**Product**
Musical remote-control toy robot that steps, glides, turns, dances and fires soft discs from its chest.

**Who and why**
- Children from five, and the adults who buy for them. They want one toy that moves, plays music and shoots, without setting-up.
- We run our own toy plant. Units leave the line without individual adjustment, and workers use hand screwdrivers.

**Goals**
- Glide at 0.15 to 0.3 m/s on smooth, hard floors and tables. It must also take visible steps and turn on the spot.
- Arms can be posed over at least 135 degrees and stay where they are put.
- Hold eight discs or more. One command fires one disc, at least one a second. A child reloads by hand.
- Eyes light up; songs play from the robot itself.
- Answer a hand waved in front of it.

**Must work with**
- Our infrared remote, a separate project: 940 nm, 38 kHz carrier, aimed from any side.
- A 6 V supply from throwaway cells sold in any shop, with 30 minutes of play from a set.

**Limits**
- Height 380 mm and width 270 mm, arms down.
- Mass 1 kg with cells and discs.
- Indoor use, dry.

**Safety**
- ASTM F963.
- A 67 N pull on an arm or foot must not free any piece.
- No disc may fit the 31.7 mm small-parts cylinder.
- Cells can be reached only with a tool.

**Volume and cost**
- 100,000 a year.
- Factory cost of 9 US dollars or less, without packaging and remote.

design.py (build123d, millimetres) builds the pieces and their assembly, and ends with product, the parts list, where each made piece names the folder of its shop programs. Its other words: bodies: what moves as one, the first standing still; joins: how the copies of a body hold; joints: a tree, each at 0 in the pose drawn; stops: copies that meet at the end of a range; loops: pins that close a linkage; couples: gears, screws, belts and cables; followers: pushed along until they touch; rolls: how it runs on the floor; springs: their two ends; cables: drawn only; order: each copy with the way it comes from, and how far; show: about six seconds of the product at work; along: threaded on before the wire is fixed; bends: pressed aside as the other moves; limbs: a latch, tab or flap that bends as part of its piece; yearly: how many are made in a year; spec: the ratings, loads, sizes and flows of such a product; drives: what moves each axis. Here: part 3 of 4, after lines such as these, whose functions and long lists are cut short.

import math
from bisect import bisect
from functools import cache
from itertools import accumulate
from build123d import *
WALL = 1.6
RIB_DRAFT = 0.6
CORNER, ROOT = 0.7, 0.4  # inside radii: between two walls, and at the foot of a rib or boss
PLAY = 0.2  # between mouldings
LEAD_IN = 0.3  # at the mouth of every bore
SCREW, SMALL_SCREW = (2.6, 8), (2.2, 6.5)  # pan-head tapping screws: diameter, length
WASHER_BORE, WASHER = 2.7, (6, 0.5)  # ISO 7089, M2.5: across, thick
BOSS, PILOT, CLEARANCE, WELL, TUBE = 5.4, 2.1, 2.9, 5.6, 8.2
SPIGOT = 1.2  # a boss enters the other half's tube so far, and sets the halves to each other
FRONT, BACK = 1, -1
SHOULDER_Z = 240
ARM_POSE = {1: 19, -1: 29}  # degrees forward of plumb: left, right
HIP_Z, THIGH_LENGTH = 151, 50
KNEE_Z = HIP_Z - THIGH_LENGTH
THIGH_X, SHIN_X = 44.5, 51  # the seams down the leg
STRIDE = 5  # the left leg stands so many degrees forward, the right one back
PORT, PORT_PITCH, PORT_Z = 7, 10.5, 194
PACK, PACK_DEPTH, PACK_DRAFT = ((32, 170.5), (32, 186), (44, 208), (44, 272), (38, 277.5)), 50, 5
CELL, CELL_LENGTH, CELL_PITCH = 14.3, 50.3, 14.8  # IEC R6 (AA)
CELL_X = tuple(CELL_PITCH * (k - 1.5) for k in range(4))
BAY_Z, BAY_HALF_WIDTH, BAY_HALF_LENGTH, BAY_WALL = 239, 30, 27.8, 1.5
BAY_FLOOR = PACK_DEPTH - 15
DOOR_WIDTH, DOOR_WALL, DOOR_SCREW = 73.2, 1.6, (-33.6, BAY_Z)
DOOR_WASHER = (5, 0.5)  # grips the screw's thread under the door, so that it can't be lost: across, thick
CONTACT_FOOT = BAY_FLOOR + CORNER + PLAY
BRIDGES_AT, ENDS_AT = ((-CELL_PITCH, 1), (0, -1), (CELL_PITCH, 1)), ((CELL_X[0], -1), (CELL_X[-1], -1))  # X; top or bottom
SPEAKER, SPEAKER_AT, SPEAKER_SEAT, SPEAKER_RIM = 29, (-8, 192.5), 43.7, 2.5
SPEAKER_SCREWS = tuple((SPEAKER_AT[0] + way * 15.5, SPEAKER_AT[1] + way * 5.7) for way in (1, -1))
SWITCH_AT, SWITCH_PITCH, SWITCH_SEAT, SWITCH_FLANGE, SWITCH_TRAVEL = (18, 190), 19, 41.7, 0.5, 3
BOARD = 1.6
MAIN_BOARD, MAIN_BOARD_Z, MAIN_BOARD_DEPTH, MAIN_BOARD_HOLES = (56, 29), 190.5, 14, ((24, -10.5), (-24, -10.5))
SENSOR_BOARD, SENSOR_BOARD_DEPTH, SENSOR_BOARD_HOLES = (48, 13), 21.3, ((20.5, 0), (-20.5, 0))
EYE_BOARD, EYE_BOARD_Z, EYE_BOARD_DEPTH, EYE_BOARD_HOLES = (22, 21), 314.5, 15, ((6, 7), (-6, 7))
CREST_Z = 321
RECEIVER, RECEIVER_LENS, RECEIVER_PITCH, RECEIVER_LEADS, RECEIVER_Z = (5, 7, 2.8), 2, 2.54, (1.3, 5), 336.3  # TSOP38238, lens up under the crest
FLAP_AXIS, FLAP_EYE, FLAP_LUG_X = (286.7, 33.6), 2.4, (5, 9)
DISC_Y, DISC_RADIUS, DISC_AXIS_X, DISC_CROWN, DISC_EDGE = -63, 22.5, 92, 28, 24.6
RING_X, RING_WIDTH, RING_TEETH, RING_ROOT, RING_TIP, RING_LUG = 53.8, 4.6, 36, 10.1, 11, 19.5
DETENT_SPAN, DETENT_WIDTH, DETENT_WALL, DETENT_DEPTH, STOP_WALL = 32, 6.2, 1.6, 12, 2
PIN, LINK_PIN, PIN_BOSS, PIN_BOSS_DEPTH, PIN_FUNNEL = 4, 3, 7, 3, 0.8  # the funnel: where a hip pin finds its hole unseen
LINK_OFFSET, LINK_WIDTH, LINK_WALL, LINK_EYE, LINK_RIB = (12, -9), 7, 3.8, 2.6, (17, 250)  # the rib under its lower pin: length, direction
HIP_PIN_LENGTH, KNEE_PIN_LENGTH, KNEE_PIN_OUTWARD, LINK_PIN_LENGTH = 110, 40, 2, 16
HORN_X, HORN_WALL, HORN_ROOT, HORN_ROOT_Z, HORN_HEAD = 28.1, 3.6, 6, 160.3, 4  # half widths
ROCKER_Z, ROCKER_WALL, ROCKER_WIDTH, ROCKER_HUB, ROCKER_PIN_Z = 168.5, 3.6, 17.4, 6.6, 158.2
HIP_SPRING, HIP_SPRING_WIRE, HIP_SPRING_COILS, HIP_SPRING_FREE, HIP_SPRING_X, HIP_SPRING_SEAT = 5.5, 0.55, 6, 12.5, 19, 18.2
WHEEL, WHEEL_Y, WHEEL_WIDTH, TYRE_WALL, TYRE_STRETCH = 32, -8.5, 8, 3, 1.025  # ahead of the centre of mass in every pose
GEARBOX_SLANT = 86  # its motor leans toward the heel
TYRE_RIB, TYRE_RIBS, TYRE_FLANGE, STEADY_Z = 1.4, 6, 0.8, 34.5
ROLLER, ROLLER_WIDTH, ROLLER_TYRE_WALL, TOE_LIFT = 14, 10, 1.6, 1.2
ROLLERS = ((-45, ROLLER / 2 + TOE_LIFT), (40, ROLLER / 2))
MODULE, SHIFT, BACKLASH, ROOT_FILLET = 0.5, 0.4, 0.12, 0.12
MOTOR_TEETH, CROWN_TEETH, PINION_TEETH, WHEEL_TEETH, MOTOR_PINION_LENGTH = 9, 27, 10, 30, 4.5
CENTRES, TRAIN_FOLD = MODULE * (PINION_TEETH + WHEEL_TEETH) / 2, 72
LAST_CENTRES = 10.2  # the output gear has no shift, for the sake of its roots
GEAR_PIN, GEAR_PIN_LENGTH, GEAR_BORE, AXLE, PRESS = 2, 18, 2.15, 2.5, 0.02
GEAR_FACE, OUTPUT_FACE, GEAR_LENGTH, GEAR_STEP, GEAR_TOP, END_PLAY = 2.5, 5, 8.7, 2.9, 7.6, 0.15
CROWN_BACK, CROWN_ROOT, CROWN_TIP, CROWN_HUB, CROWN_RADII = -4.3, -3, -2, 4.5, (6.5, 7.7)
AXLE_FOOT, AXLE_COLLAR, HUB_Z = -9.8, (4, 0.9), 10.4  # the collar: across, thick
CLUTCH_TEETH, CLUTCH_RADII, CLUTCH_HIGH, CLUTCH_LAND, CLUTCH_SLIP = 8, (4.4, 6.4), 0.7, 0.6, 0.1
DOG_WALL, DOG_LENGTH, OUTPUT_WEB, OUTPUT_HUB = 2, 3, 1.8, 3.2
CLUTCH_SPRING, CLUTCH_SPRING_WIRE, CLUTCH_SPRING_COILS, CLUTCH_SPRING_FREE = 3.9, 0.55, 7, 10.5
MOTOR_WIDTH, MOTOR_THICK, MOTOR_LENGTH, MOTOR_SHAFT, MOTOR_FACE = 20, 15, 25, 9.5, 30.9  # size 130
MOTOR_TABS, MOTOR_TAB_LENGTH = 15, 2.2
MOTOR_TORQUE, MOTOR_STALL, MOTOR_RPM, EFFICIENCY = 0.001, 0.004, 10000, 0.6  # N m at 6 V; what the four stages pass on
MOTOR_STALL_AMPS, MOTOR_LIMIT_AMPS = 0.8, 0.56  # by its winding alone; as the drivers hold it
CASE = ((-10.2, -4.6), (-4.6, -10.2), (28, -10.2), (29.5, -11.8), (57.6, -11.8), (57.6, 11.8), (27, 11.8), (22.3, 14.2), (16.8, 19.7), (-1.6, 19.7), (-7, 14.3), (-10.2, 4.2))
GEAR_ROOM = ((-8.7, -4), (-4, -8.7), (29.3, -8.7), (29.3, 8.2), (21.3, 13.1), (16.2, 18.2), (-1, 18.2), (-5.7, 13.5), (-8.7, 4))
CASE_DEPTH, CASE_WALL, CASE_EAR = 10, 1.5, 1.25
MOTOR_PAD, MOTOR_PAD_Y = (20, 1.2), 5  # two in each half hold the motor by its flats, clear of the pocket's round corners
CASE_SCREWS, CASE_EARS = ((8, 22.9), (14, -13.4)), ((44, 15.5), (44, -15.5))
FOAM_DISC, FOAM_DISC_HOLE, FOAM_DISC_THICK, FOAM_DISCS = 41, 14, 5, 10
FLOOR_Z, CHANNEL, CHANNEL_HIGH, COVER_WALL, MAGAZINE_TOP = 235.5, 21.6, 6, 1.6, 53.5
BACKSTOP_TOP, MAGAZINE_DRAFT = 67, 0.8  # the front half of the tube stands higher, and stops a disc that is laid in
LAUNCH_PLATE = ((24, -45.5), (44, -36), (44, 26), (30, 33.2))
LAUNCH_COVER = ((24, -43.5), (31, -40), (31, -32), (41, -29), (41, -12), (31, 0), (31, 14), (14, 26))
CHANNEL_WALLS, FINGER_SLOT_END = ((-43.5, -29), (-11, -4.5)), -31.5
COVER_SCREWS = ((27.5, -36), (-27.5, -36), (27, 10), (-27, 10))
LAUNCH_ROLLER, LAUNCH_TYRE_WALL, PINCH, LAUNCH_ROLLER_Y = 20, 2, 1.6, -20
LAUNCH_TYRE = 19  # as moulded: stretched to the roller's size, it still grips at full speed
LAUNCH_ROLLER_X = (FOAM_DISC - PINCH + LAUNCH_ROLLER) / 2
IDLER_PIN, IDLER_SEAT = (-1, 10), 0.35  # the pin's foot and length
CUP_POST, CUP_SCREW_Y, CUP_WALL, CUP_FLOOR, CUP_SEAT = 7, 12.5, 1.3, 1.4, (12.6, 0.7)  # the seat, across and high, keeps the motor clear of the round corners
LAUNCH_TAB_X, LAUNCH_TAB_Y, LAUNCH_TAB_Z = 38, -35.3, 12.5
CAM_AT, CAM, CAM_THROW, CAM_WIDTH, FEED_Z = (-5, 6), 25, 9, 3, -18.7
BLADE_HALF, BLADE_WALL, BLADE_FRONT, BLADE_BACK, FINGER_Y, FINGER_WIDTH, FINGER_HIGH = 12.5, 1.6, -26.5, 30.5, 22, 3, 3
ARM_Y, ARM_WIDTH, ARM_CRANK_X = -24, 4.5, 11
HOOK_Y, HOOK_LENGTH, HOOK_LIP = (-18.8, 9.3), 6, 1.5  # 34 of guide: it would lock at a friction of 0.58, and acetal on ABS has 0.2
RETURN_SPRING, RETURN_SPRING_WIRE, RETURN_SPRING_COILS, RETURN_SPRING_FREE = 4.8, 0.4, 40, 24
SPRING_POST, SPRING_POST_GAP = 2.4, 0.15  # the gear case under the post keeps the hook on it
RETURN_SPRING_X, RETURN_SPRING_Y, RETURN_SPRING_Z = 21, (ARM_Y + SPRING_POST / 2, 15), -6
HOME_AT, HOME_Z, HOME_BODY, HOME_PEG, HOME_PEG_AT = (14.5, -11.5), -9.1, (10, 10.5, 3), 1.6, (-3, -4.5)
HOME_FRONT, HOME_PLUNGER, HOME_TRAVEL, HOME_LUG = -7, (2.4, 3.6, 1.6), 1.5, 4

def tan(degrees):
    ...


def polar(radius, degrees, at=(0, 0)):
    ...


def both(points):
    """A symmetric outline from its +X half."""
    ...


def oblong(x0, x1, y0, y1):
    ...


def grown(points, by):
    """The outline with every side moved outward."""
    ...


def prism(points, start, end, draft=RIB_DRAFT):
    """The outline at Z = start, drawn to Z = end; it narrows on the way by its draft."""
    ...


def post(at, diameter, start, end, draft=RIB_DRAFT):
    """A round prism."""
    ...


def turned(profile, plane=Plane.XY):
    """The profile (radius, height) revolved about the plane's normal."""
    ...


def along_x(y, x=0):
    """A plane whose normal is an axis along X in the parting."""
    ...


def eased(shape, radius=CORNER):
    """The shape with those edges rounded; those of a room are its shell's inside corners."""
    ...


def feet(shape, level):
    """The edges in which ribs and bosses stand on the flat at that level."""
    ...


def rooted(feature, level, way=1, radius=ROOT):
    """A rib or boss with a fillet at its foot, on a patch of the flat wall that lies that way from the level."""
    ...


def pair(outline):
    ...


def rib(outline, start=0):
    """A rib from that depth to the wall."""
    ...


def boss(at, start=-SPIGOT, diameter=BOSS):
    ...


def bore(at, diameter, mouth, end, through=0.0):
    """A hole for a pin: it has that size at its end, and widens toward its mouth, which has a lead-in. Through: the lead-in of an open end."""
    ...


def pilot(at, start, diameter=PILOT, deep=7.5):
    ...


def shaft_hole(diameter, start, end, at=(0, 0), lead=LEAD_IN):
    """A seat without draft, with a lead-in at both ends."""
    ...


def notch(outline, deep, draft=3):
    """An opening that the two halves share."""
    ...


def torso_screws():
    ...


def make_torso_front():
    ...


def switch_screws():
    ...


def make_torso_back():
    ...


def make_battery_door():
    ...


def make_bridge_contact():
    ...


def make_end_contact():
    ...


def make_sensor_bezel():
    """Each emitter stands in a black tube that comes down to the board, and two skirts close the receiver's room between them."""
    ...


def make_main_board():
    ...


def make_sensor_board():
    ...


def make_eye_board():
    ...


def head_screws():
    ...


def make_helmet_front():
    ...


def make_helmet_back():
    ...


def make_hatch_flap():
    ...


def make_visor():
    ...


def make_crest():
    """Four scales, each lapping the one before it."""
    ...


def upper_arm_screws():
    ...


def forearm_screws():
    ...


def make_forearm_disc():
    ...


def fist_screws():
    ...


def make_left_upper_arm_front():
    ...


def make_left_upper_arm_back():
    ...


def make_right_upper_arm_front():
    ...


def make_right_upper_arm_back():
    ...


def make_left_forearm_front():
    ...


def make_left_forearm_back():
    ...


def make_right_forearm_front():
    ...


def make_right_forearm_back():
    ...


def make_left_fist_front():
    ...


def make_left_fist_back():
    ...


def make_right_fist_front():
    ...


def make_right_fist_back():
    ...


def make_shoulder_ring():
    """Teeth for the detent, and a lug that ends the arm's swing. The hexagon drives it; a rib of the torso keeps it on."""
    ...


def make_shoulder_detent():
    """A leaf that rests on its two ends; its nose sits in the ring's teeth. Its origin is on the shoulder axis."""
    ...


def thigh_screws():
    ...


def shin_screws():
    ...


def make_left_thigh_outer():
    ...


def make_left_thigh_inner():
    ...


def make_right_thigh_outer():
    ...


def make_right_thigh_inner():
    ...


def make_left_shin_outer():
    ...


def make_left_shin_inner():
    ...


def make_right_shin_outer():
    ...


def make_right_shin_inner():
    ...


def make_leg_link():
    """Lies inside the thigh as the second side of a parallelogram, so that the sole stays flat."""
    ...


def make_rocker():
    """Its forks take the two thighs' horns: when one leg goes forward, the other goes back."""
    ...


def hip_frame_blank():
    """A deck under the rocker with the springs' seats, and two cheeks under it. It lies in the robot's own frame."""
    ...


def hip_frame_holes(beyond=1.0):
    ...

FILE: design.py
def make_hip_frame():
    """Holds both hip pins, the rocker and its springs, so that the legs go on one at a time and into the torso as one unit with no spring loose."""
    with BuildPart() as frame:
        add(hip_frame_blank())
        add(hip_frame_holes(), mode=Mode.SUBTRACT)
    return frame.part


def coil(outer, wire, length):
    with BuildPart() as spring:
        with BuildSketch():
            Circle(outer / 2)
            Circle(outer / 2 - wire, mode=Mode.SUBTRACT)
        extrude(amount=length)
    return spring.part


def rocker_turn(stride):
    return math.degrees(math.atan((ROCKER_Z - HIP_Z) * math.sin(math.radians(stride)) / HORN_X))


def hip_spring_length(hand):
    turn = rocker_turn(STRIDE)
    return HIP_SPRING_SEAT - ROCKER_WIDTH / 2 / math.cos(math.radians(turn)) + (hand * HIP_SPRING_X - HIP_SPRING / 2) * tan(turn)


def make_left_hip_spring():
    return coil(HIP_SPRING, HIP_SPRING_WIRE, hip_spring_length(1))


def make_right_hip_spring():
    return coil(HIP_SPRING, HIP_SPRING_WIRE, hip_spring_length(-1))


def spoked(diameter, width, bore, rim=1.3, hub=1.5, web=1.4, tyred=False):
    """A wheel of even walls: hub, web and rim. For a tyre it has ribs that drive it and a flange that keeps it on."""
    r, inner, low, high = diameter / 2, bore / 2 + hub, (width - web) / 2, (width + web) / 2
    face = ((bore / 2, LEAD_IN), (bore / 2 + LEAD_IN, 0), (inner, 0), (inner + 0.15, low), (r - rim - 0.15, low), (r - rim, 0))
    seat = width - TYRE_FLANGE
    tread = ((r - 0.1, 0), (r, seat), (r + 1, seat), (r + 0.95, width)) if tyred else ((r - 0.05, 0), (r, width / 2), (r - 0.05, width))
    with BuildPart() as wheel:
        with BuildSketch(Plane.XZ):
            outline = Polygon((*face, *tread, *((x, width - z) for x, z in reversed(face))), align=None)
            fillet([corner for corner in outline.vertices() if corner.X < r - rim and low - 0.01 < corner.Y < high + 0.01], CORNER)
        revolve(axis=Axis.Z)
        if tyred:
            add([post(polar(r - 0.2, 360 * k / TYRE_RIBS + 15), TYRE_RIB, seat, 0.4, 1) for k in range(TYRE_RIBS)])
    return wheel.part


def tyre(diameter, wall, width):
    """Stretched over its wheel, with a groove for each rib."""
    with BuildPart() as ring:
        with BuildSketch(Plane.XZ), Locations((diameter / 2, 0)):
            section = Rectangle(wall, width - TYRE_FLANGE, align=(Align.MAX, Align.MIN))
            chamfer(section.vertices().group_by(Axis.X)[-1], wall / 5)
        revolve(axis=Axis.Z)
        with BuildSketch(), PolarLocations((diameter / 2 - wall) * TYRE_STRETCH - 0.2, TYRE_RIBS, 15):
            Circle(TYRE_RIB / 2)
        extrude(amount=width, mode=Mode.SUBTRACT)
    return ring.part


def make_drive_wheel():
    return spoked((WHEEL - 2 * TYRE_WALL) * TYRE_STRETCH, WHEEL_WIDTH, AXLE - PRESS, tyred=True)


def make_drive_tyre():
    return tyre(WHEEL, TYRE_WALL, WHEEL_WIDTH)


def make_foot_roller():
    return spoked((ROLLER - 2 * ROLLER_TYRE_WALL) * TYRE_STRETCH, ROLLER_WIDTH, GEAR_PIN + PLAY, 1.1, 1.2, tyred=True)


def make_roller_tyre():
    return tyre(ROLLER, ROLLER_TYRE_WALL, ROLLER_WIDTH)


# ================================================================ gearbox
def bearing(start, end):
    return math.degrees(math.atan2(end[1] - start[1], end[0] - start[0]))


OUTPUT_AT = (0, 0)
FIRST_AT = polar(CENTRES, 0, polar(CENTRES, TRAIN_FOLD))
CROWN_AT = polar(CENTRES, -TRAIN_FOLD, FIRST_AT)
FIRST_REACH = math.dist(OUTPUT_AT, FIRST_AT)
SECOND_AT = polar(LAST_CENTRES, bearing(OUTPUT_AT, FIRST_AT) + math.degrees(math.acos((LAST_CENTRES**2 + FIRST_REACH**2 - CENTRES**2) / (2 * LAST_CENTRES * FIRST_REACH))))
SECOND_GEAR_TOP = GEAR_TOP - GEAR_STEP
OUTPUT_GEAR_Z = SECOND_GEAR_TOP - GEAR_LENGTH
DOG_Z, COLLAR_Z, CLUTCH_SPRING_Z = OUTPUT_GEAR_Z - DOG_LENGTH, GEAR_TOP - AXLE_COLLAR[1], OUTPUT_GEAR_Z + OUTPUT_HUB
CLUTCH_SPRING_LENGTH = COLLAR_Z - CLUTCH_SPRING_Z


def toothed(teeth, shift):
    """The outline of an involute gear of 20 degrees with rounded roots, with a tooth on its X axis."""
    pitch, pressure = MODULE * teeth / 2, math.radians(20)
    base, root, tip = pitch * math.cos(pressure), pitch + MODULE * (shift - 1.25), pitch + MODULE * (shift + (0.9 if shift > 0 else 1))

    def half(radius):
        angle = math.acos(min(base / radius, 1))
        thick = MODULE * (math.pi / 2 + 2 * shift * math.tan(pressure)) - BACKLASH / 2
        return math.degrees(thick / (2 * pitch) + math.tan(pressure) - pressure - math.tan(angle) + angle)

    start, flare = max(base, root + 2 * ROOT_FILLET), math.degrees(ROOT_FILLET / root)
    foot = half(start) + flare
    with BuildSketch() as gear:
        with BuildLine():
            for turn in (360 * k / teeth for k in range(teeth)):
                for way in (1, -1):
                    flank = ThreePointArc(*(polar(r, turn + way * half(r)) for r in (start, (start + tip) / 2, tip)))
                    ThreePointArc(polar(root, turn + way * foot), polar((root + start) / 2, turn + way * (half(start) + flare / 4)), flank @ 0)
                Line(*(polar(tip, turn + way * half(tip)) for way in (1, -1)))
                Line(polar(root, turn + foot), polar(root, turn + 360 / teeth - foot))
        make_face()
    return gear.sketch


def make_motor_pinion():
    with BuildPart() as pinion:
        extrude(toothed(MOTOR_TEETH, SHIFT), amount=MOTOR_PINION_LENGTH)
        add(shaft_hole(GEAR_PIN - PRESS, 0, MOTOR_PINION_LENGTH), mode=Mode.SUBTRACT)
    return pinion.part


def make_crown_gear():
    inner, outer = CROWN_RADII
    with BuildPart() as crown:
        add([post((0, 0), 2 * outer + 0.15, CROWN_BACK, CROWN_ROOT, 0), post((0, 0), 6.6, CROWN_ROOT, CROWN_HUB)])
        with BuildPart(mode=Mode.PRIVATE) as tooth:
            with BuildSketch(Plane.YZ.offset(inner)):
                Polygon(both(((0.5, CROWN_ROOT), (0.15, CROWN_TIP))), align=None)
            extrude(amount=outer - inner)
        with PolarLocations(0, CROWN_TEETH):
            add(tooth.part)
        extrude(Plane.XY.offset(CROWN_HUB) * toothed(PINION_TEETH, SHIFT), amount=GEAR_TOP - CROWN_HUB)
        add(shaft_hole(GEAR_BORE, CROWN_BACK, GEAR_TOP), mode=Mode.SUBTRACT)
    return crown.part


def make_compound_gear():
    with BuildPart() as gear:
        extrude(toothed(WHEEL_TEETH, -SHIFT), amount=GEAR_FACE)
        extrude(toothed(PINION_TEETH, SHIFT), amount=GEAR_LENGTH)
        add(shaft_hole(GEAR_BORE, 0, GEAR_LENGTH), mode=Mode.SUBTRACT)
    return gear.part


def clutch_teeth(inner, outer, play=0.0):
    """Ridges under Z = 0 that run outward, with flanks of 45 degrees."""
    with BuildPart() as tooth:
        with BuildSketch(Plane.YZ.offset(inner)):
            Polygon(both(((CLUTCH_LAND / 2 + play, -CLUTCH_HIGH - play), (CLUTCH_LAND / 2 + CLUTCH_HIGH + 2 * play, 0))), align=None)
        extrude(amount=outer - inner)
    return [tooth.part.rotate(Axis.Z, 360 * k / CLUTCH_TEETH) for k in range(CLUTCH_TEETH)]


def make_output_gear():
    """Free on the axle: it drives by the ridges under it. The clutch spring stands on its hub."""
    with BuildPart() as gear:
        extrude(toothed(WHEEL_TEETH, 0), amount=OUTPUT_FACE)
        add(post((0, 0), 10.6, OUTPUT_WEB, OUTPUT_FACE + 1, -1), mode=Mode.SUBTRACT)
        add([post((0, 0), 5.4, OUTPUT_WEB, OUTPUT_HUB, 1), *clutch_teeth(*CLUTCH_RADII)])
        add(shaft_hole(AXLE + 0.15, 0, OUTPUT_HUB), mode=Mode.SUBTRACT)
    return gear.part


def make_clutch_dog():
    """Pressed on the axle's knurl. Its origin is in its grooved face."""
    with BuildPart() as dog:
        add([post((0, 0), 2 * CLUTCH_RADII[1] + 0.3, -DOG_WALL, 0, 1), post((0, 0), 6, -DOG_WALL, -DOG_LENGTH, 1)])
        add(clutch_teeth(CLUTCH_RADII[0] - PLAY, CLUTCH_RADII[1] + 1, 0.03), mode=Mode.SUBTRACT)
        add(shaft_hole(AXLE - PRESS, -DOG_LENGTH, 0), mode=Mode.SUBTRACT)
    return dog.part


def make_clutch_spring():
    return coil(CLUTCH_SPRING, CLUTCH_SPRING_WIRE, CLUTCH_SPRING_LENGTH)


def rod(diameter, length, bevel):
    with BuildPart() as pin:
        Cylinder(diameter / 2, length, align=(Align.CENTER, Align.CENTER, Align.MIN))
        chamfer(pin.edges().filter_by(GeomType.CIRCLE), bevel)
    return pin.part


WHEEL_AXLE, CAM_AXLE, AXLE_BEVEL = HUB_Z + WHEEL_WIDTH - AXLE_FOOT, HUB_Z + CAM_WIDTH - AXLE_FOOT, 0.3


def axle_profile(length):
    """Knurled under the dog and under the wheel or cam; its collar bears the clutch spring."""
    r, collar, seat = AXLE / 2, AXLE_COLLAR[0] / 2, COLLAR_Z - AXLE_FOOT
    shoulder = seat + AXLE_COLLAR[1]
    return (0, 0), (r - AXLE_BEVEL, 0), (r, AXLE_BEVEL), (r, seat), (collar, seat), (collar, shoulder), (r, shoulder), (r, length - AXLE_BEVEL), (r - AXLE_BEVEL, length), (0, length)


def make_wheel_axle():
    return revolved(*axle_profile(WHEEL_AXLE))


def make_cam_axle():
    return revolved(*axle_profile(CAM_AXLE))

def gear_case(side):
    """The lid (side 1) and the base, which lies turned over about X. Each gear runs between two bosses."""

    def seen(points):
        return tuple((x, side * y) for x, y in points)

    room = CASE_DEPTH - CASE_WALL
    spans = ((CROWN_BACK, GEAR_TOP), (GEAR_TOP - GEAR_LENGTH, GEAR_TOP), (OUTPUT_GEAR_Z, SECOND_GEAR_TOP), (DOG_Z, GEAR_TOP))
    core = eased(prism(seen(CASE), 0, CASE_DEPTH, 1), CORNER + CASE_WALL)
    with BuildPart() as case:
        add(core)
        add([prism(oblong(x - 3.5, x + 3.5, y - 4.5, y + 4.5), 0, CASE_EAR, 1) for x, y in CASE_EARS])
        add([prism(oblong(x - 2.8, x + 2.8, *sorted((y - math.copysign(4, y), y + math.copysign(2.8, y)))), 0, WALL if side == 1 else 8, 1) for x, y in seen(CASE_SCREWS)])
        ears = (CASE_EAR, WALL) if side == 1 else (CASE_EAR,)
        fillet([edge for level in ears for edge in case.edges().filter_by_position(Axis.Z, level - 0.01, level + 0.01) if core.distance_to(edge @ 0.5) < 0.01], ROOT)
        motor = oblong(MOTOR_FACE - 0.15, MOTOR_FACE + MOTOR_LENGTH + 0.15, -MOTOR_WIDTH / 2 - 0.35, MOTOR_WIDTH / 2 + 0.35)
        add([eased(prism(seen(GEAR_ROOM), -1, room, 1)), eased(prism(motor, -1, room))], mode=Mode.SUBTRACT)
        middle, (long, wide) = MOTOR_FACE + MOTOR_LENGTH / 2, MOTOR_PAD
        pads = (oblong(middle - long / 2, middle + long / 2, y - wide / 2, y + wide / 2) for y in (MOTOR_PAD_Y, -MOTOR_PAD_Y))
        add([rooted(rib(pad, MOTOR_THICK / 2 + 0.05), room) for pad in pads])
        add([Solid.make_cylinder(3.1, 4, along_x(0, MOTOR_FACE - 3)), Solid.make_cylinder(5.1, 4, along_x(0, MOTOR_FACE + MOTOR_LENGTH - 1))], mode=Mode.SUBTRACT)
        add([notch(oblong(MOTOR_FACE + MOTOR_LENGTH - 1, CASE[4][0] + 1, y - 1, y + 1), 1.2) for y in (-MOTOR_TABS / 2, MOTOR_TABS / 2)], mode=Mode.SUBTRACT)
        for at, span in zip(seen((CROWN_AT, FIRST_AT, SECOND_AT, OUTPUT_AT)), spans):
            start, axle = side * span[side == 1] + END_PLAY, at == OUTPUT_AT
            add(rooted(boss(at, start, 5.5 if axle else 3.8), room))
            end = CASE_DEPTH + 1 if axle else GEAR_PIN_LENGTH / 2 + 0.05
            add(bore(at, AXLE + 0.12 if axle else GEAR_PIN + 0.03, start, end), mode=Mode.SUBTRACT)
        add([post(at, CLEARANCE, -1, 3, 0) for at in CASE_EARS], mode=Mode.SUBTRACT)
        add([post(at, CLEARANCE, -1, 3, 0) if side == 1 else pilot(at, 0, deep=7) for at in seen(CASE_SCREWS)], mode=Mode.SUBTRACT)
    return case.part


def make_gearbox_lid():
    return gear_case(1)


def make_gearbox_base():
    return gear_case(-1)


# ================================================================ launcher
BLADE_TOP = -WALL - PLAY
BLADE_UNDER = BLADE_TOP - BLADE_WALL
CUP_SCREWS = tuple((-LAUNCH_ROLLER_X, LAUNCH_ROLLER_Y + way * CUP_SCREW_Y) for way in (1, -1))
FEED_POSTS = tuple((CAM_AT[0] + x, CAM_AT[1] + y) for x, y in CASE_EARS)


def make_launcher_plate():
    """On top, the disc's channel; below, the hooks in which the pusher slides and the posts of both motors and of the home switch."""
    idler, motor = (LAUNCH_ROLLER_X, LAUNCH_ROLLER_Y), (-LAUNCH_ROLLER_X, LAUNCH_ROLLER_Y)
    with BuildPart() as plate:
        add(prism(both(LAUNCH_PLATE), -WALL, 0, 1))
        add(turned(((FOAM_DISC / 2 + 0.45, 0), (CHANNEL + 1.6, 0), (CHANNEL + 1.5, CHANNEL_HIGH), (CHANNEL + 0.1, CHANNEL_HIGH))) & prism(oblong(-30, 30, -3, 30), -1, 10, 1))
        add([prism(o, 0, CHANNEL_HIGH, 1) for ys in CHANNEL_WALLS for o in pair(oblong(CHANNEL, CHANNEL + 1.6, *ys))])
        add([post(at, BOSS, 0, CHANNEL_HIGH) for at in COVER_SCREWS])
        add([prism(o, 0, LAUNCH_TAB_Z + 2.6) for o in pair(oblong(LAUNCH_TAB_X - 4.5, LAUNCH_TAB_X + 4.5, LAUNCH_TAB_Y - 0.13, LAUNCH_TAB_Y + WALL + 0.13))])
        fillet(feet(plate.part, 0), CORNER)
        add([post(at, BOSS, -WALL - CUP_POST, -WALL, -RIB_DRAFT) for at in CUP_SCREWS] + [post(at, BOSS, FEED_Z + CASE_EAR, -WALL, -RIB_DRAFT) for at in FEED_POSTS])
        add(post((RETURN_SPRING_X, RETURN_SPRING_Y[1]), SPRING_POST, FEED_Z + CASE_DEPTH + SPRING_POST_GAP, -WALL, -RIB_DRAFT))
        peg = HOME_AT[0] + HOME_PEG_AT[0], HOME_AT[1] + HOME_PEG_AT[1]
        add([post(HOME_AT, BOSS, HOME_Z, -WALL, -RIB_DRAFT), post(peg, 2 * HOME_PEG, HOME_Z, -WALL, -RIB_DRAFT), post(peg, HOME_PEG, HOME_Z, HOME_Z - 2, 3)])
        add(post(idler, 4.6, -1, -2.6))
        fillet(feet(plate.part, -WALL), ROOT)
        add(post(idler, 4.6, 0, IDLER_SEAT))
        for way in (1, -1):
            x = way * LAUNCH_TAB_X
            add(prism(oblong(x - CLEARANCE / 2, x + CLEARANCE / 2, LAUNCH_TAB_Y - 1, LAUNCH_TAB_Y + 3), LAUNCH_TAB_Z - CLEARANCE / 2, 20, -1), mode=Mode.SUBTRACT)
            edge = CAM_AT[0] + way * (BLADE_HALF + PLAY)
            for y in HOOK_Y:
                ends = y - HOOK_LENGTH / 2, y + HOOK_LENGTH / 2
                add(prism(oblong(*sorted((edge, edge + way * 1.5)), *ends), -WALL, BLADE_UNDER - PLAY, 0))
                add(prism(oblong(*sorted((edge - way * HOOK_LIP, edge + way * 1.5)), *ends), BLADE_UNDER - PLAY, BLADE_UNDER - PLAY - 1.2, 1))
                add(prism(oblong(*sorted((edge, edge - way * (HOOK_LIP + 1))), ends[0] - 1, ends[1] + 1), -WALL, CHANNEL_HIGH + 1, -RIB_DRAFT), mode=Mode.SUBTRACT)
        add([pilot(HOME_AT, HOME_Z), *(pilot(at, -WALL - CUP_POST) for at in CUP_SCREWS)] + [pilot(at, FEED_Z + CASE_EAR) for at in FEED_POSTS], mode=Mode.SUBTRACT)
        add([bore(at, PILOT - 0.05, CHANNEL_HIGH, -0.9) for at in COVER_SCREWS] + [bore(idler, GEAR_PIN + 0.04, IDLER_SEAT, IDLER_PIN[0]), post(motor, 6.2, -3, 1, 0)], mode=Mode.SUBTRACT)
        add(prism(oblong(-FINGER_WIDTH / 2 - PLAY, FINGER_WIDTH / 2 + PLAY, FINGER_SLOT_END, BLADE_BACK + 0.4), -WALL - 0.1, 8, -1), mode=Mode.SUBTRACT)
    return plate.part


def make_magazine():
    """The channel's cover, with the tube that rises through the neck to the hatch's sill."""
    top = CHANNEL_HIGH + COVER_WALL
    with BuildPart() as cover:
        add(prism(both(LAUNCH_COVER), CHANNEL_HIGH, top, 1))
        add([post((0, 0), 2 * CHANNEL + 2.9, CHANNEL_HIGH, BACKSTOP_TOP, MAGAZINE_DRAFT), post((LAUNCH_ROLLER_X, LAUNCH_ROLLER_Y), 4.6, top - 1, sum(IDLER_PIN) + 1.2)])
        fillet(feet(cover.part, top), CORNER)
        add([post((0, 0), 2 * CHANNEL + 0.3, CHANNEL_HIGH - 1, BACKSTOP_TOP + 1, MAGAZINE_DRAFT), prism(oblong(-30, 30, 0, 30), MAGAZINE_TOP, BACKSTOP_TOP + 1, -20)], mode=Mode.SUBTRACT)
        add(bore((LAUNCH_ROLLER_X, LAUNCH_ROLLER_Y), GEAR_PIN + 0.04, CHANNEL_HIGH, sum(IDLER_PIN) + 0.1), mode=Mode.SUBTRACT)
        with Locations([(*at, top) for at in (*COVER_SCREWS, (-LAUNCH_ROLLER_X, LAUNCH_ROLLER_Y))]):
            Hole(CLEARANCE / 2, COVER_WALL)
    return cover.part


FOLLOWER_Y = CAM_AT[1] + CAM_THROW - CAM / 2


def make_pusher():
    """Its finger pushes the lowest disc, and slips back under the next on its ramp. Its arm takes the spring's hook behind a lip, and a lug works the home switch."""
    x0, x1, arm, root = CAM_AT[0] - BLADE_HALF, CAM_AT[0] + BLADE_HALF, RETURN_SPRING_X + 2.5, BLADE_FRONT + ARM_WIDTH
    crank = ((ARM_CRANK_X + 2, BLADE_FRONT), (ARM_CRANK_X + 2 + ARM_Y - BLADE_FRONT, ARM_Y), (arm, ARM_Y), (arm, ARM_Y + ARM_WIDTH), (ARM_CRANK_X + 1, ARM_Y + ARM_WIDTH), (ARM_CRANK_X - 1.5, root))
    with BuildPart() as pusher:
        add(prism(((x0, BLADE_FRONT), *crank, (x1, root), (x1, BLADE_BACK), (x0, BLADE_BACK)), BLADE_UNDER, BLADE_TOP, 1))
        add(prism(oblong(HOME_AT[0] - HOME_LUG / 2, HOME_AT[0] + HOME_LUG / 2, ARM_Y + ARM_WIDTH - 2.2, ARM_Y + ARM_WIDTH), BLADE_UNDER, HOME_Z - HOME_BODY[2]))
        with BuildSketch(Plane.YZ):
            Polygon((FINGER_Y - 0.1, BLADE_TOP), (BLADE_BACK - 0.2, BLADE_TOP), (BLADE_BACK - 0.3, -0.3), (FINGER_Y + 0.8, FINGER_HIGH), (FINGER_Y, FINGER_HIGH), align=None)
        extrude(amount=FINGER_WIDTH / 2, both=True)
        add(prism(oblong(x0 + 2, x1 - 2, FOLLOWER_Y - 2.1, FOLLOWER_Y), BLADE_UNDER, FEED_Z + HUB_Z, 0.5))
        sides, foot = (RETURN_SPRING_X - 0.9, RETURN_SPRING_X + 0.9), RETURN_SPRING_Z - 2.4
        add(prism(oblong(*sides, ARM_Y, ARM_Y + SPRING_POST), BLADE_UNDER, foot + 1.2, 0))
        add(prism(oblong(*sides, ARM_Y - 1.2, ARM_Y + SPRING_POST), foot + 1.2, foot, 1))
    return pusher.part


def make_feed_cam():
    with BuildPart() as cam:
        with BuildSketch(), Locations((0, CAM_THROW)):
            Circle(CAM / 2)
        extrude(amount=CAM_WIDTH)
        with BuildSketch():
            with Locations((0, CAM_THROW)):
                Circle(CAM / 2 - 1.6)
            Circle(3.4, mode=Mode.SUBTRACT)
        extrude(amount=1.4, mode=Mode.SUBTRACT)
        add(shaft_hole(AXLE - PRESS, 0, CAM_WIDTH), mode=Mode.SUBTRACT)
    return cam.part


RETURN_SPRING_LENGTH = RETURN_SPRING_Y[1] - RETURN_SPRING_Y[0] - SPRING_POST


def make_return_spring():
    return coil(RETURN_SPRING, RETURN_SPRING_WIRE, RETURN_SPRING_LENGTH)


def make_motor_cup():
    """Holds the launch motor up against the plate, by its flats."""
    x, y, deep = MOTOR_WIDTH / 2 + 0.25, MOTOR_THICK / 2 + 0.25, MOTOR_LENGTH - CUP_POST
    pocket = both(((x - 3, -y), (x, 4 - y), (x, y - 4), (x - 3, y)))
    floor = deep + CUP_SEAT[1]
    core = eased(prism(grown(pocket, CUP_WALL), 0, floor + CUP_FLOOR), CORNER + CUP_WALL)
    with BuildPart() as cup:
        add(core)
        with BuildSketch():
            SlotCenterToCenter(2 * CUP_SCREW_Y, 6.4, rotation=90)
        extrude(amount=WALL)
        fillet([edge for edge in cup.edges().filter_by_position(Axis.Z, WALL - 0.01, WALL + 0.01) if core.distance_to(edge @ 0.5) < 0.01], CORNER)
        add(eased(prism(pocket, -0.1, floor)), mode=Mode.SUBTRACT)
        add(rooted(boss((0, 0), deep + 0.02, CUP_SEAT[0]), floor))
        with BuildSketch():
            Circle(5.15)
            Rectangle(17, 2.2)
            with GridLocations(0, 2 * CUP_SCREW_Y, 1, 2):
                Circle(CLEARANCE / 2)
        extrude(amount=floor + 2, mode=Mode.SUBTRACT)
    return cup.part


def make_launch_roller():
    return spoked((LAUNCH_ROLLER - 2 * LAUNCH_TYRE_WALL) * TYRE_STRETCH, FOAM_DISC_THICK, GEAR_PIN - PRESS, tyred=True)


def make_launch_tyre():
    return tyre(LAUNCH_TYRE, LAUNCH_TYRE_WALL, FOAM_DISC_THICK)


def make_idler_roller():
    return spoked(LAUNCH_ROLLER, FOAM_DISC_THICK, GEAR_PIN + PLAY)


def make_foam_disc():
    with BuildPart() as disc:
        Cylinder(FOAM_DISC / 2, FOAM_DISC_THICK, align=(Align.CENTER, Align.CENTER, Align.MIN))
        Hole(FOAM_DISC_HOLE / 2)
    return disc.part


# ================================================================ bought parts
def revolved(*profile):
    with BuildPart() as part:
        with BuildSketch(Plane.XZ):
            Polygon(profile, align=None)
        revolve(axis=Axis.Z)
    return part.part


def make_tapping_screw(diameter, length):
    head, high = 0.95 * diameter, 0.83 * diameter
    return revolved((0, -length), (0.1 * diameter, -length), (diameter / 2, 0.8 * diameter - length), (diameter / 2, 0), (head, 0), (head, 0.58 * high), (0.67 * head, high), (0, high))


def make_washer(outer, thick, hole=WASHER_BORE):
    return revolved(*oblong(hole / 2, outer / 2, 0, thick))


def make_pin(diameter, length):
    return rod(diameter, length, diameter / 10)


def make_cell():
    r = CELL / 2
    return revolved((0, 0), (r - 0.4, 0), (r, 0.5), (r, 48.6), (r - 0.4, 49.1), (2.55, 49.1), (2.55, CELL_LENGTH), (0, CELL_LENGTH))


def make_motor():
    """The can of a 130 motor, its face at Z = 0."""
    with BuildPart() as can:
        with BuildSketch():
            Circle(MOTOR_WIDTH / 2)
            Rectangle(MOTOR_WIDTH, MOTOR_THICK, mode=Mode.INTERSECT)
        extrude(amount=-MOTOR_LENGTH)
        add([post((0, 0), 6, 0, 1.6, 0), post((0, 0), 10, -MOTOR_LENGTH, -MOTOR_LENGTH - 2, 0)])
        with Locations((0, 0, -MOTOR_LENGTH)), GridLocations(MOTOR_TABS, 0, 2, 1):
            Box(0.4, 1.6, MOTOR_TAB_LENGTH, align=(Align.CENTER, Align.CENTER, Align.MAX))
        add(turned(((0, -MOTOR_LENGTH - 1), (1.03, -MOTOR_LENGTH - 1), (1.03, -20), (6.6, -20), (6.6, -3), (1.03, -3), (1.03, 2), (0, 2))), mode=Mode.SUBTRACT)
    return can.part


def make_motor_rotor():
    return revolved((0, -MOTOR_LENGTH - 0.9), (1, -MOTOR_LENGTH - 0.9), (1, -19.8), (6.3, -19.8), (6.3, -3.2), (1, -3.2), (1, MOTOR_SHAFT), (0, MOTOR_SHAFT))


def make_speaker():
    """Its cone faces +Z."""
    r = SPEAKER / 2
    return revolved((0, -5.5), (7, -5.5), (7, -SPEAKER_RIM), (r, -SPEAKER_RIM), (r, 0), (r - 1.2, 0), (4, -1.5), (0, -1))


def make_power_switch():
    with BuildPart() as switch:
        Box(7, SWITCH_PITCH + 4.6, SWITCH_FLANGE, align=(Align.CENTER, Align.CENTER, Align.MAX))
        Box(7, 13, 5.5, align=(Align.CENTER, Align.CENTER, Align.MAX))
        with Locations((0, 0, -5.5)), GridLocations(0, 3, 1, 3):
            Box(1.2, 0.5, 3, align=(Align.CENTER, Align.CENTER, Align.MAX))
        with GridLocations(0, SWITCH_PITCH, 1, 2):
            Hole(1.15)
        Box(3.1, 3 + SWITCH_TRAVEL, 3, align=(Align.CENTER, Align.CENTER, Align.MAX), mode=Mode.SUBTRACT)
    return switch.part


def make_switch_slider():
    with BuildPart() as slider, Locations((0, 0, -2.95)):
        Box(3, 3, 13, align=(Align.CENTER, Align.CENTER, Align.MIN))
    return slider.part


def make_home_switch():
    """It hangs under Z = 0 by its screw hole, and its plunger looks toward -Y."""
    with BuildPart() as switch:
        with Locations((0, HOME_FRONT)):
            Box(*HOME_BODY, align=(Align.CENTER, Align.MIN, Align.MAX))
        with Locations((HOME_BODY[0] / 2, 0, -HOME_BODY[2] / 2)), GridLocations(0, 3, 1, 2):
            Box(2.5, 1, 0.4, align=(Align.MIN, Align.CENTER, Align.CENTER))
        with Locations((0, HOME_FRONT, -HOME_BODY[2] / 2)):
            Box(*(size + 0.1 for size in HOME_PLUNGER), align=(Align.CENTER, Align.MIN, Align.CENTER), mode=Mode.SUBTRACT)
        Hole(CLEARANCE / 2)
        with Locations(HOME_PEG_AT):
            Hole(HOME_PEG / 2 + 0.05)
    return switch.part


def make_home_plunger():
    """Pressed in by the pusher at rest."""
    with BuildPart() as plunger, Locations((0, ARM_Y + ARM_WIDTH - HOME_AT[1] - 0.06, -HOME_BODY[2] / 2)):
        Box(*HOME_PLUNGER, align=(Align.CENTER, Align.MIN, Align.CENTER))
    return plunger.part


def make_remote_receiver():
    """Lies on its back, with its three leads bent down in front of it."""
    (_, long, thick), (reach, drop) = RECEIVER, RECEIVER_LEADS
    with BuildPart() as receiver:
        Box(*RECEIVER, align=(Align.CENTER, Align.MIN, Align.MIN))
        with Locations((0, long - 2.6, thick)):
            Sphere(RECEIVER_LENS)
        with GridLocations(RECEIVER_PITCH, 0, 3, 1), Locations((0, 0, 1)):
            Box(0.5, reach, 0.4, align=(Align.CENTER, Align.MAX, Align.MAX))
            with Locations((0, -reach)):
                Box(0.5, 0.4, drop, align=(Align.CENTER, Align.MIN, Align.MAX))
    return receiver.part


# ================================================================ where the pieces stand
LEFT, RIGHT = HANDS = 1, -1
UP, REAR = (0, 0, 1), (0, 1, 0)
OVER = Rot(180, 0, 0)
TORSO = Pos(0, 0, THIGH_LENGTH * (math.cos(math.radians(STRIDE)) - 1))


def facing(frame, way):
    """The frame of the half that looks the other way, if way is -1."""
    return frame if way == 1 else frame * Rot(0, 180, 0)


def in_wells(frame, way, screws, hand=1):
    return [facing(frame, way) * Pos(way * hand * x, y, SPIGOT + WALL - far) for (x, y), far in screws]


def swung(x, y, z, forward):
    return TORSO * Pos(x, y, z) * Rot(-forward, 0, 0)


def centred(frame, length):
    return frame * Pos(0, 0, -length / 2)


FRONT_HALF = TORSO * Plane.XZ.location
BACK_HALF = facing(FRONT_HALF, BACK)
SIDEWAYS = Plane.YZ.location
ARMS = {hand: swung(0, 0, SHOULDER_Z, ARM_POSE[hand]) * Plane.XZ.location for hand in HANDS}
THIGHS = {hand: swung(hand * THIGH_X, 0, HIP_Z, hand * STRIDE) * Pos(0, 0, -HIP_Z) * SIDEWAYS for hand in HANDS}
LINKS = {hand: swung(hand * THIGH_X, LINK_OFFSET[0], HIP_Z + LINK_OFFSET[1], hand * STRIDE) * SIDEWAYS for hand in HANDS}
FEET = {hand: Pos(hand * SHIN_X, -hand * THIGH_LENGTH * math.sin(math.radians(STRIDE)), 0) for hand in HANDS}
SHINS = {hand: FEET[hand] * SIDEWAYS for hand in HANDS}
KNEES = {hand: THIGHS[hand] * Pos(0, KNEE_Z) for hand in HANDS}
LINK_FEET = {hand: LINKS[hand] * Pos(0, -THIGH_LENGTH) for hand in HANDS}
FOOT_ROLLERS = [SHINS[hand] * Pos(*at) for hand in HANDS for at in ROLLERS]
ROCKER = TORSO * Pos(0, 0, ROCKER_Z) * Rot(0, 0, rocker_turn(STRIDE))
HIP_SPRINGS = {hand: TORSO * Pos(hand * HIP_SPRING_X, -HIP_SPRING_SEAT, ROCKER_Z) * Rot(-90, 0, 0) for hand in HANDS}

LAUNCHER = TORSO * Pos(0, 0, FLOOR_Z)
LAUNCH_MOTOR = LAUNCHER * Pos(-LAUNCH_ROLLER_X, LAUNCH_ROLLER_Y, -WALL)
LAUNCH_WHEEL = LAUNCH_MOTOR * Pos(0, 0, WALL + (CHANNEL_HIGH - FOAM_DISC_THICK) / 2)
IDLER = LAUNCH_WHEEL * Pos(2 * LAUNCH_ROLLER_X, 0)
MOTOR_CUP = LAUNCH_MOTOR * Pos(0, 0, -CUP_POST) * OVER
HOME = LAUNCHER * Pos(*HOME_AT, HOME_Z)
RETURN = LAUNCHER * Pos(RETURN_SPRING_X, RETURN_SPRING_Y[0] + SPRING_POST / 2, RETURN_SPRING_Z) * Rot(-90, 0, 0)

GEARBOXES = [facing(SHINS[hand] * Pos(WHEEL_Y, WHEEL / 2) * Rot(0, 0, GEARBOX_SLANT - 90), hand) * Rot(0, 0, 90) for hand in HANDS] + [LAUNCHER * Pos(*CAM_AT, FEED_Z)]
MOTORS = [box * Plane((MOTOR_FACE, 0, 0), x_dir=(0, 1, 0), z_dir=(-1, 0, 0)).location for box in GEARBOXES] + [LAUNCH_MOTOR]


def meshed(pinion, toward):
    """How a wheel is turned that lies that way from a pinion."""
    return toward + 180 - (0.5 - (toward - pinion) * PINION_TEETH / 360 % 1) * 360 / WHEEL_TEETH


FIRST_TURN = meshed(0, 180 - TRAIN_FOLD)
SECOND_TURN = meshed(FIRST_TURN, bearing(FIRST_AT, SECOND_AT))
COMPOUND_GEARS = (Pos(*FIRST_AT, GEAR_TOP) * Rot(0, 0, FIRST_TURN) * OVER, Pos(*SECOND_AT, SECOND_GEAR_TOP) * Rot(0, 0, SECOND_TURN) * OVER)
OUTPUT_GEAR = Pos(*OUTPUT_AT, OUTPUT_GEAR_Z) * Rot(0, 0, meshed(SECOND_TURN, bearing(SECOND_AT, OUTPUT_AT)))
MOTOR_PINION = Pos(0, 0, MOTOR_SHAFT - MOTOR_PINION_LENGTH) * Rot(0, 0, 90 + 180 / MOTOR_TEETH)

MAIN = FRONT_HALF * Pos(0, MAIN_BOARD_Z, MAIN_BOARD_DEPTH) * Rot(0, 180, 0)
SENSOR = FRONT_HALF * Pos(0, PORT_Z, SENSOR_BOARD_DEPTH - BOARD)
EYES = FRONT_HALF * Pos(0, EYE_BOARD_Z, EYE_BOARD_DEPTH - BOARD)
FLAP_HINGE = BACK_HALF * Pos(0, *FLAP_AXIS) * Rot(0, 90, 0)
REMOTE = TORSO * Pos(0, 0, RECEIVER_Z)
SPEAKER_PLACE = BACK_HALF * Pos(*SPEAKER_AT, SPEAKER_SEAT)
SWITCH = BACK_HALF * Pos(*SWITCH_AT, SWITCH_SEAT)
SPEAKER_CLAMPS = [BACK_HALF * Pos(*at, SPEAKER_SEAT - SPEAKER_RIM) * OVER for at in SPEAKER_SCREWS]
CELLS = [BACK_HALF * Pos(x, BAY_Z, BAY_FLOOR + CELL / 2) * Rot(-90 * (-1) ** k, 0, 0) for k, x in enumerate(CELL_X)]


def in_bay(x, end):
    """A contact's place at the top (1) or the bottom (-1) of the bay."""
    return BACK_HALF * Plane((x, BAY_Z + end * BAY_HALF_LENGTH, CONTACT_FOOT), x_dir=(end, 0, 0), z_dir=(0, -end, 0)).location


if __name__ == "__main__":
    screw, small_screw = make_tapping_screw(*SCREW), make_tapping_screw(*SMALL_SCREW)
    washer = make_washer(*WASHER)
    gear_pin, cross_pin = make_pin(GEAR_PIN, GEAR_PIN_LENGTH), make_pin(PIN, HIP_PIN_LENGTH)
    knee_pin, link_pin = make_pin(PIN, KNEE_PIN_LENGTH), make_pin(LINK_PIN, LINK_PIN_LENGTH)
    forearm_disc, ring, detent, link = make_forearm_disc(), make_shoulder_ring(), make_shoulder_detent(), make_leg_link()
    lid, base, motor, rotor = make_gearbox_lid(), make_gearbox_base(), make_motor(), make_motor_rotor()
    pinion, crown, compound, output = make_motor_pinion(), make_crown_gear(), make_compound_gear(), make_output_gear()
    dog, clutch_spring, roller_tyre = make_clutch_dog(), make_clutch_spring(), make_roller_tyre()
    axle, wheel, drive_tyre, roller = make_wheel_axle(), make_drive_wheel(), make_drive_tyre(), make_foot_roller()
    cell, bridge, end_contact, foam_disc = make_cell(), make_bridge_contact(), make_end_contact(), make_foam_disc()
    assembly = Compound(children=[
        FRONT_HALF * make_torso_front(),  # Torso front-1
        BACK_HALF * make_torso_back(),  # Torso back-1
        *[place * screw for place in in_wells(FRONT_HALF, BACK, torso_screws())],  # Torso screw
        BACK_HALF * Pos(0, BAY_Z, PACK_DEPTH) * make_battery_door(),  # Battery door-1
        BACK_HALF * Pos(*DOOR_SCREW, PACK_DEPTH + DOOR_WALL) * screw,  # Door screw-1
        BACK_HALF * Pos(*DOOR_SCREW, PACK_DEPTH - DOOR_WASHER[1]) * make_washer(*DOOR_WASHER, SCREW[0]),  # Door washer-1
        *[centred(place, CELL_LENGTH) * cell for place in CELLS],  # Cell
        *[in_bay(x, end) * bridge for x, end in BRIDGES_AT],  # Bridge contact
        *[in_bay(x, end) * end_contact for x, end in ENDS_AT],  # End contact
        SPEAKER_PLACE * make_speaker(),  # Speaker-1
        *[place * washer for place in SPEAKER_CLAMPS],  # Speaker washer
        *[place * Pos(0, 0, WASHER[1]) * small_screw for place in SPEAKER_CLAMPS],  # Speaker screw
        SWITCH * make_power_switch(),  # Power switch-1
        SWITCH * Pos(0, SWITCH_TRAVEL / 2) * make_switch_slider(),  # Switch slider-1
        *[BACK_HALF * Pos(*at, SWITCH_SEAT - SWITCH_FLANGE) * OVER * small_screw for at in switch_screws()],  # Switch screw
        MAIN * make_main_board(),  # Main board-1
        *[MAIN * Pos(*at, BOARD) * small_screw for at in MAIN_BOARD_HOLES],  # Main board screw
        SENSOR * make_sensor_board(),  # Sensor board-1
        *[SENSOR * Pos(*at) * OVER * small_screw for at in SENSOR_BOARD_HOLES],  # Sensor board screw
        SENSOR * Pos(0, 0, BOARD) * make_sensor_bezel(),  # Sensor bezel-1
        FRONT_HALF * make_helmet_front(),  # Helmet front-1
        BACK_HALF * make_helmet_back(),  # Helmet back-1
        *[place * screw for place in in_wells(FRONT_HALF, BACK, head_screws())],  # Helmet screw
        FRONT_HALF * make_visor(),  # Visor-1
        TORSO * Pos(0, 0, CREST_Z) * make_crest(),  # Crest-1
        EYES * make_eye_board(),  # Eye board-1
        *[EYES * Pos(*at) * OVER * small_screw for at in EYE_BOARD_HOLES],  # Eye board screw
        REMOTE * make_remote_receiver(),  # Remote receiver-1
        BACK_HALF * make_hatch_flap(),  # Hatch flap-1
        centred(FLAP_HINGE, GEAR_PIN_LENGTH) * gear_pin,  # Flap pin-1
        ARMS[LEFT] * make_left_upper_arm_front(),  # Left upper arm front-1
        facing(ARMS[LEFT], BACK) * make_left_upper_arm_back(),  # Left upper arm back-1
        ARMS[LEFT] * make_left_forearm_front(),  # Left forearm front-1
        facing(ARMS[LEFT], BACK) * make_left_forearm_back(),  # Left forearm back-1
        ARMS[LEFT] * make_left_fist_front(),  # Left fist front-1
        facing(ARMS[LEFT], BACK) * make_left_fist_back(),  # Left fist back-1
        ARMS[RIGHT] * make_right_upper_arm_front(),  # Right upper arm front-1
        facing(ARMS[RIGHT], BACK) * make_right_upper_arm_back(),  # Right upper arm back-1
        ARMS[RIGHT] * make_right_forearm_front(),  # Right forearm front-1
        facing(ARMS[RIGHT], BACK) * make_right_forearm_back(),  # Right forearm back-1
        ARMS[RIGHT] * make_right_fist_front(),  # Right fist front-1
        facing(ARMS[RIGHT], BACK) * make_right_fist_back(),  # Right fist back-1
        *[place * screw for hand in HANDS for place in in_wells(ARMS[hand], BACK, upper_arm_screws(), hand)],  # Upper arm screw
        *[place * screw for hand in HANDS for place in in_wells(ARMS[hand], BACK, forearm_screws(), hand)],  # Forearm screw
        *[place * screw for hand in HANDS for place in in_wells(ARMS[hand], BACK, fist_screws(), hand)],  # Fist screw
        *[ARMS[hand] * Pos(hand * DISC_AXIS_X, DISC_Y) * Rot(0, 90 * hand, 0) * forearm_disc for hand in HANDS],  # Forearm disc
        *[centred(ARMS[hand] * along_x(0, hand * (RING_X + RING_WIDTH / 2)).location, RING_WIDTH) * ring for hand in HANDS],  # Shoulder ring
        *[centred(TORSO * Pos(hand * (RING_X + 3), 0, SHOULDER_Z) * SIDEWAYS, DETENT_WIDTH) * detent for hand in HANDS],  # Shoulder detent
        THIGHS[LEFT] * make_left_thigh_outer(),  # Left thigh outer-1
        facing(THIGHS[LEFT], -1) * make_left_thigh_inner(),  # Left thigh inner-1
        SHINS[LEFT] * make_left_shin_outer(),  # Left shin outer-1
        facing(SHINS[LEFT], -1) * make_left_shin_inner(),  # Left shin inner-1
        facing(THIGHS[RIGHT], -1) * make_right_thigh_outer(),  # Right thigh outer-1
        THIGHS[RIGHT] * make_right_thigh_inner(),  # Right thigh inner-1
        facing(SHINS[RIGHT], -1) * make_right_shin_outer(),  # Right shin outer-1
        SHINS[RIGHT] * make_right_shin_inner(),  # Right shin inner-1
        *[place * screw for hand in HANDS for place in in_wells(THIGHS[hand], -hand, thigh_screws())],  # Thigh screw
        *[place * screw for hand in HANDS for place in in_wells(SHINS[hand], -hand, shin_screws())],  # Shin screw
        *[centred(LINKS[hand], LINK_WALL) * link for hand in HANDS],  # Leg link
        *[centred(TORSO * Pos(0, y, HIP_Z + z) * SIDEWAYS, HIP_PIN_LENGTH) * cross_pin for y, z in ((0, 0), LINK_OFFSET)],  # Hip pin
        *[centred(KNEES[hand] * Pos(0, 0, hand * KNEE_PIN_OUTWARD), KNEE_PIN_LENGTH) * knee_pin for hand in HANDS],  # Knee pin
        *[centred(LINK_FEET[hand], LINK_PIN_LENGTH) * link_pin for hand in HANDS],  # Link pin
        TORSO * make_hip_frame(),  # Hip frame-1
        ROCKER * make_rocker(),  # Rocker-1
        TORSO * Pos(0, 0, ROCKER_PIN_Z) * link_pin,  # Rocker pin-1
        HIP_SPRINGS[LEFT] * make_left_hip_spring(),  # Left hip spring-1
        HIP_SPRINGS[RIGHT] * make_right_hip_spring(),  # Right hip spring-1
        *[centred(place, ROLLER_WIDTH) * roller for place in FOOT_ROLLERS],  # Foot roller
        *[centred(place, ROLLER_WIDTH) * roller_tyre for place in FOOT_ROLLERS],  # Roller tyre
        *[centred(place, GEAR_PIN_LENGTH) * gear_pin for place in FOOT_ROLLERS],  # Roller pin
        *[box * lid for box in GEARBOXES],  # Gearbox lid
        *[box * OVER * base for box in GEARBOXES],  # Gearbox base
        *[box * Pos(*at, WALL) * screw for box in GEARBOXES for at in CASE_SCREWS],  # Case screw
        *[box * Pos(*at, -CASE_EAR) * OVER * screw for box in GEARBOXES for at in CASE_EARS],  # Mounting screw
        *[place * motor for place in MOTORS],  # Motor
        *[place * rotor for place in MOTORS],  # Motor rotor
        *[place * MOTOR_PINION * pinion for place in MOTORS[:3]],  # Motor pinion
        *[box * Pos(*CROWN_AT) * crown for box in GEARBOXES],  # Crown gear
        *[box * place * compound for box in GEARBOXES for place in COMPOUND_GEARS],  # Compound gear
        *[box * OUTPUT_GEAR * output for box in GEARBOXES],  # Output gear

        *[box * OUTPUT_GEAR * dog for box in GEARBOXES],  # Clutch dog
        *[box * Pos(0, 0, CLUTCH_SPRING_Z) * clutch_spring for box in GEARBOXES],  # Clutch spring
        *[centred(box * Pos(*at), GEAR_PIN_LENGTH) * gear_pin for box in GEARBOXES for at in (CROWN_AT, FIRST_AT, SECOND_AT)],  # Gear pin
        *[box * Pos(0, 0, AXLE_FOOT) * axle for box in GEARBOXES[:2]],  # Wheel axle
        *[box * Pos(0, 0, HUB_Z) * wheel for box in GEARBOXES[:2]],  # Drive wheel
        *[box * Pos(0, 0, HUB_Z) * drive_tyre for box in GEARBOXES[:2]],  # Drive tyre
        GEARBOXES[2] * Pos(0, 0, AXLE_FOOT) * make_cam_axle(),  # Cam axle-1
        GEARBOXES[2] * Pos(0, 0, HUB_Z) * make_feed_cam(),  # Feed cam-1
        LAUNCHER * make_launcher_plate(),  # Launcher plate-1
        *[LAUNCHER * Pos(way * LAUNCH_TAB_X, LAUNCH_TAB_Y + WALL, LAUNCH_TAB_Z) * Rot(-90, 0, 0) * screw for way in HANDS],  # Launcher screw
        LAUNCHER * make_magazine(),  # Magazine-1
        *[LAUNCHER * Pos(*at, CHANNEL_HIGH + COVER_WALL) * screw for at in COVER_SCREWS],  # Magazine screw
        LAUNCHER * make_pusher(),  # Pusher-1
        RETURN * make_return_spring(),  # Return spring-1
        HOME * make_home_switch(),  # Home switch-1
        HOME * make_home_plunger(),  # Home plunger-1
        HOME * Pos(0, 0, -HOME_BODY[2]) * OVER * screw,  # Home screw-1
        MOTOR_CUP * make_motor_cup(),  # Motor cup-1
        *[MOTOR_CUP * Pos(0, way * CUP_SCREW_Y, WALL) * screw for way in HANDS],  # Cup screw
        LAUNCH_WHEEL * make_launch_roller(),  # Launch roller-1
        LAUNCH_WHEEL * make_launch_tyre(),  # Launch tyre-1
        IDLER * make_idler_roller(),  # Idler roller-1
        LAUNCHER * Pos(LAUNCH_ROLLER_X, LAUNCH_ROLLER_Y, IDLER_PIN[0]) * make_pin(GEAR_PIN, IDLER_PIN[1]),  # Idler pin-1
        *[LAUNCHER * Pos(0, 0, FOAM_DISC_THICK * k) * foam_disc for k in range(FOAM_DISCS)],  # Foam disc
    ])


# ================================================================ the product
def copies(name, *numbers):
    return [f"{name}-{n}" for n in numbers]


def one(*names):
    return [f"{name}-1" for name in names]


def spot(frame, *at):
    return [round(v, 3) for v in (frame * Pos(*at or (0, 0, 0))).position]


def heading(frame, *way):
    return [round(v, 4) for v in (frame * Pos(*way)).position - frame.position]


def put(names, way=UP, travel=40):
    return {"put": names if isinstance(names, list) else [names], "from": list(way), "travel": travel}


def hinge(name, on, moves, frame, **words):
    """A joint about the frame's Z axis."""
    return {"name": name, "type": "hinge", "on": on, "moves": moves, "at": spot(frame), "axis": heading(frame, 0, 0, 1), **words}


def made(material, finish, *names, **words):
    return {name: {"folder": name.lower().replace(" ", "_"), "material": material, "finish": finish, **words} for name in names}


def bought(what, *names, **words):
    return {name: {"bought": what, **words} for name in names}


def driven(joint, n, ratio=1, efficiency=1):
    """Its peak is what the driver's current limit gives, or less where a clutch slips first."""
    rated, peak = (round(torque * ratio * efficiency, 4) for torque in (MOTOR_TORQUE, MOTOR_STALL * MOTOR_LIMIT_AMPS / MOTOR_STALL_AMPS))
    peak = min(peak, CLUTCH_SLIP)
    return {"joint": joint, "by": [f"Motor-{n}", f"Motor rotor-{n}"], "rated": rated, "peak": peak, "speed": round(MOTOR_RPM * 6 / ratio)}


def handed(*names):
    return [f"{side} {name}" for side in ("Left", "Right") for name in names]


WHITE, BLACK, POM = "white plastic", "#1b1b1d plastic", "acetal (POM)"
SIDES = ((LEFT, "left", 1), (RIGHT, "right", 2))
DRIVES = (("left wheel", "left shin", 1), ("right wheel", "right shin", 2), ("feed cam", "torso", 3))
MOTOR = "130 brushed DC motor 6 V 1 W with knurled shaft and suppression capacitor"
SWITCH_NAME = "slide switch SPDT 3 A 30 V DC with mounting flange"
HOME_SWITCH_NAME = "detector switch SPST 50 mA 12 V DC, 0.3 N, with plunger and solder tabs"
FORWARD_SWING = Rot(0, -90, 0)

pieces = {
    **made("ABS", WHITE, "Torso front", "Torso back", "Battery door", "Helmet front", "Helmet back", "Hatch flap"),
    **made("ABS", WHITE, *handed("upper arm front", "upper arm back", "forearm front", "forearm back", "thigh outer", "thigh inner", "shin outer", "shin inner")),
    **made("ABS", BLACK, *handed("fist front", "fist back"), "Sensor bezel", "Launcher plate", "Magazine", "Motor cup", "Hip frame"),
    **made("PC", "#1f5cf0 plastic", "Visor", "Crest", "Forearm disc"),  # clear and tinted, so that the eye lamps shine through the visor
    **made(POM, "#d9d6cc plastic", "Gearbox lid", "Gearbox base", "Drive wheel", "Launch roller"),
    **made(POM, "#f1efe6 plastic", "Shoulder ring", "Leg link", "Rocker", "Foot roller", "Motor pinion", "Compound gear", "Clutch dog", "Pusher", "Idler roller"),
    **made("PA6", "#e9e2c8 plastic", "Crown gear", "Output gear", "Feed cam"),
    **made(POM, "#f1efe6 plastic", "Shoulder detent", flexible=True),
    **made("TPE", "black rubber", "Drive tyre", "Roller tyre", "Launch tyre"),
    **made("foam", "#f2d21c plastic", "Foam disc"),
    **made("spring steel", "nickel", "Bridge contact", "End contact", flexible=True),
    **made("cold-heading steel C10C", "nickel", "Wheel axle", "Cam axle"),
    **made("spring steel", "steel", *handed("hip spring"), "Return spring", "Clutch spring"),  # the hip springs are one part, at two fitted lengths
    **made("FR4", "green", "Main board", "Sensor board", "Eye board"),
    **bought("TAPPING 2.6x8", *(f"{use} screw" for use in ("Torso", "Door", "Helmet", "Upper arm", "Forearm", "Fist", "Thigh", "Shin", "Case", "Mounting", "Launcher", "Magazine", "Cup", "Home"))),
    **bought("nylon screw-retaining washer M2.5, 5 x 0.5", "Door washer", material="PA6", finish=WHITE),
    **bought("TAPPING 2.2x6.5", *(f"{use} screw" for use in ("Speaker", "Switch", "Main board", "Sensor board", "Eye board"))),
    **bought("ISO7089 M2.5", "Speaker washer"),
    **bought(f"hardened steel shaft {PIN} h8 x {HIP_PIN_LENGTH}", "Hip pin", material="bearing steel 100Cr6", finish="steel"),
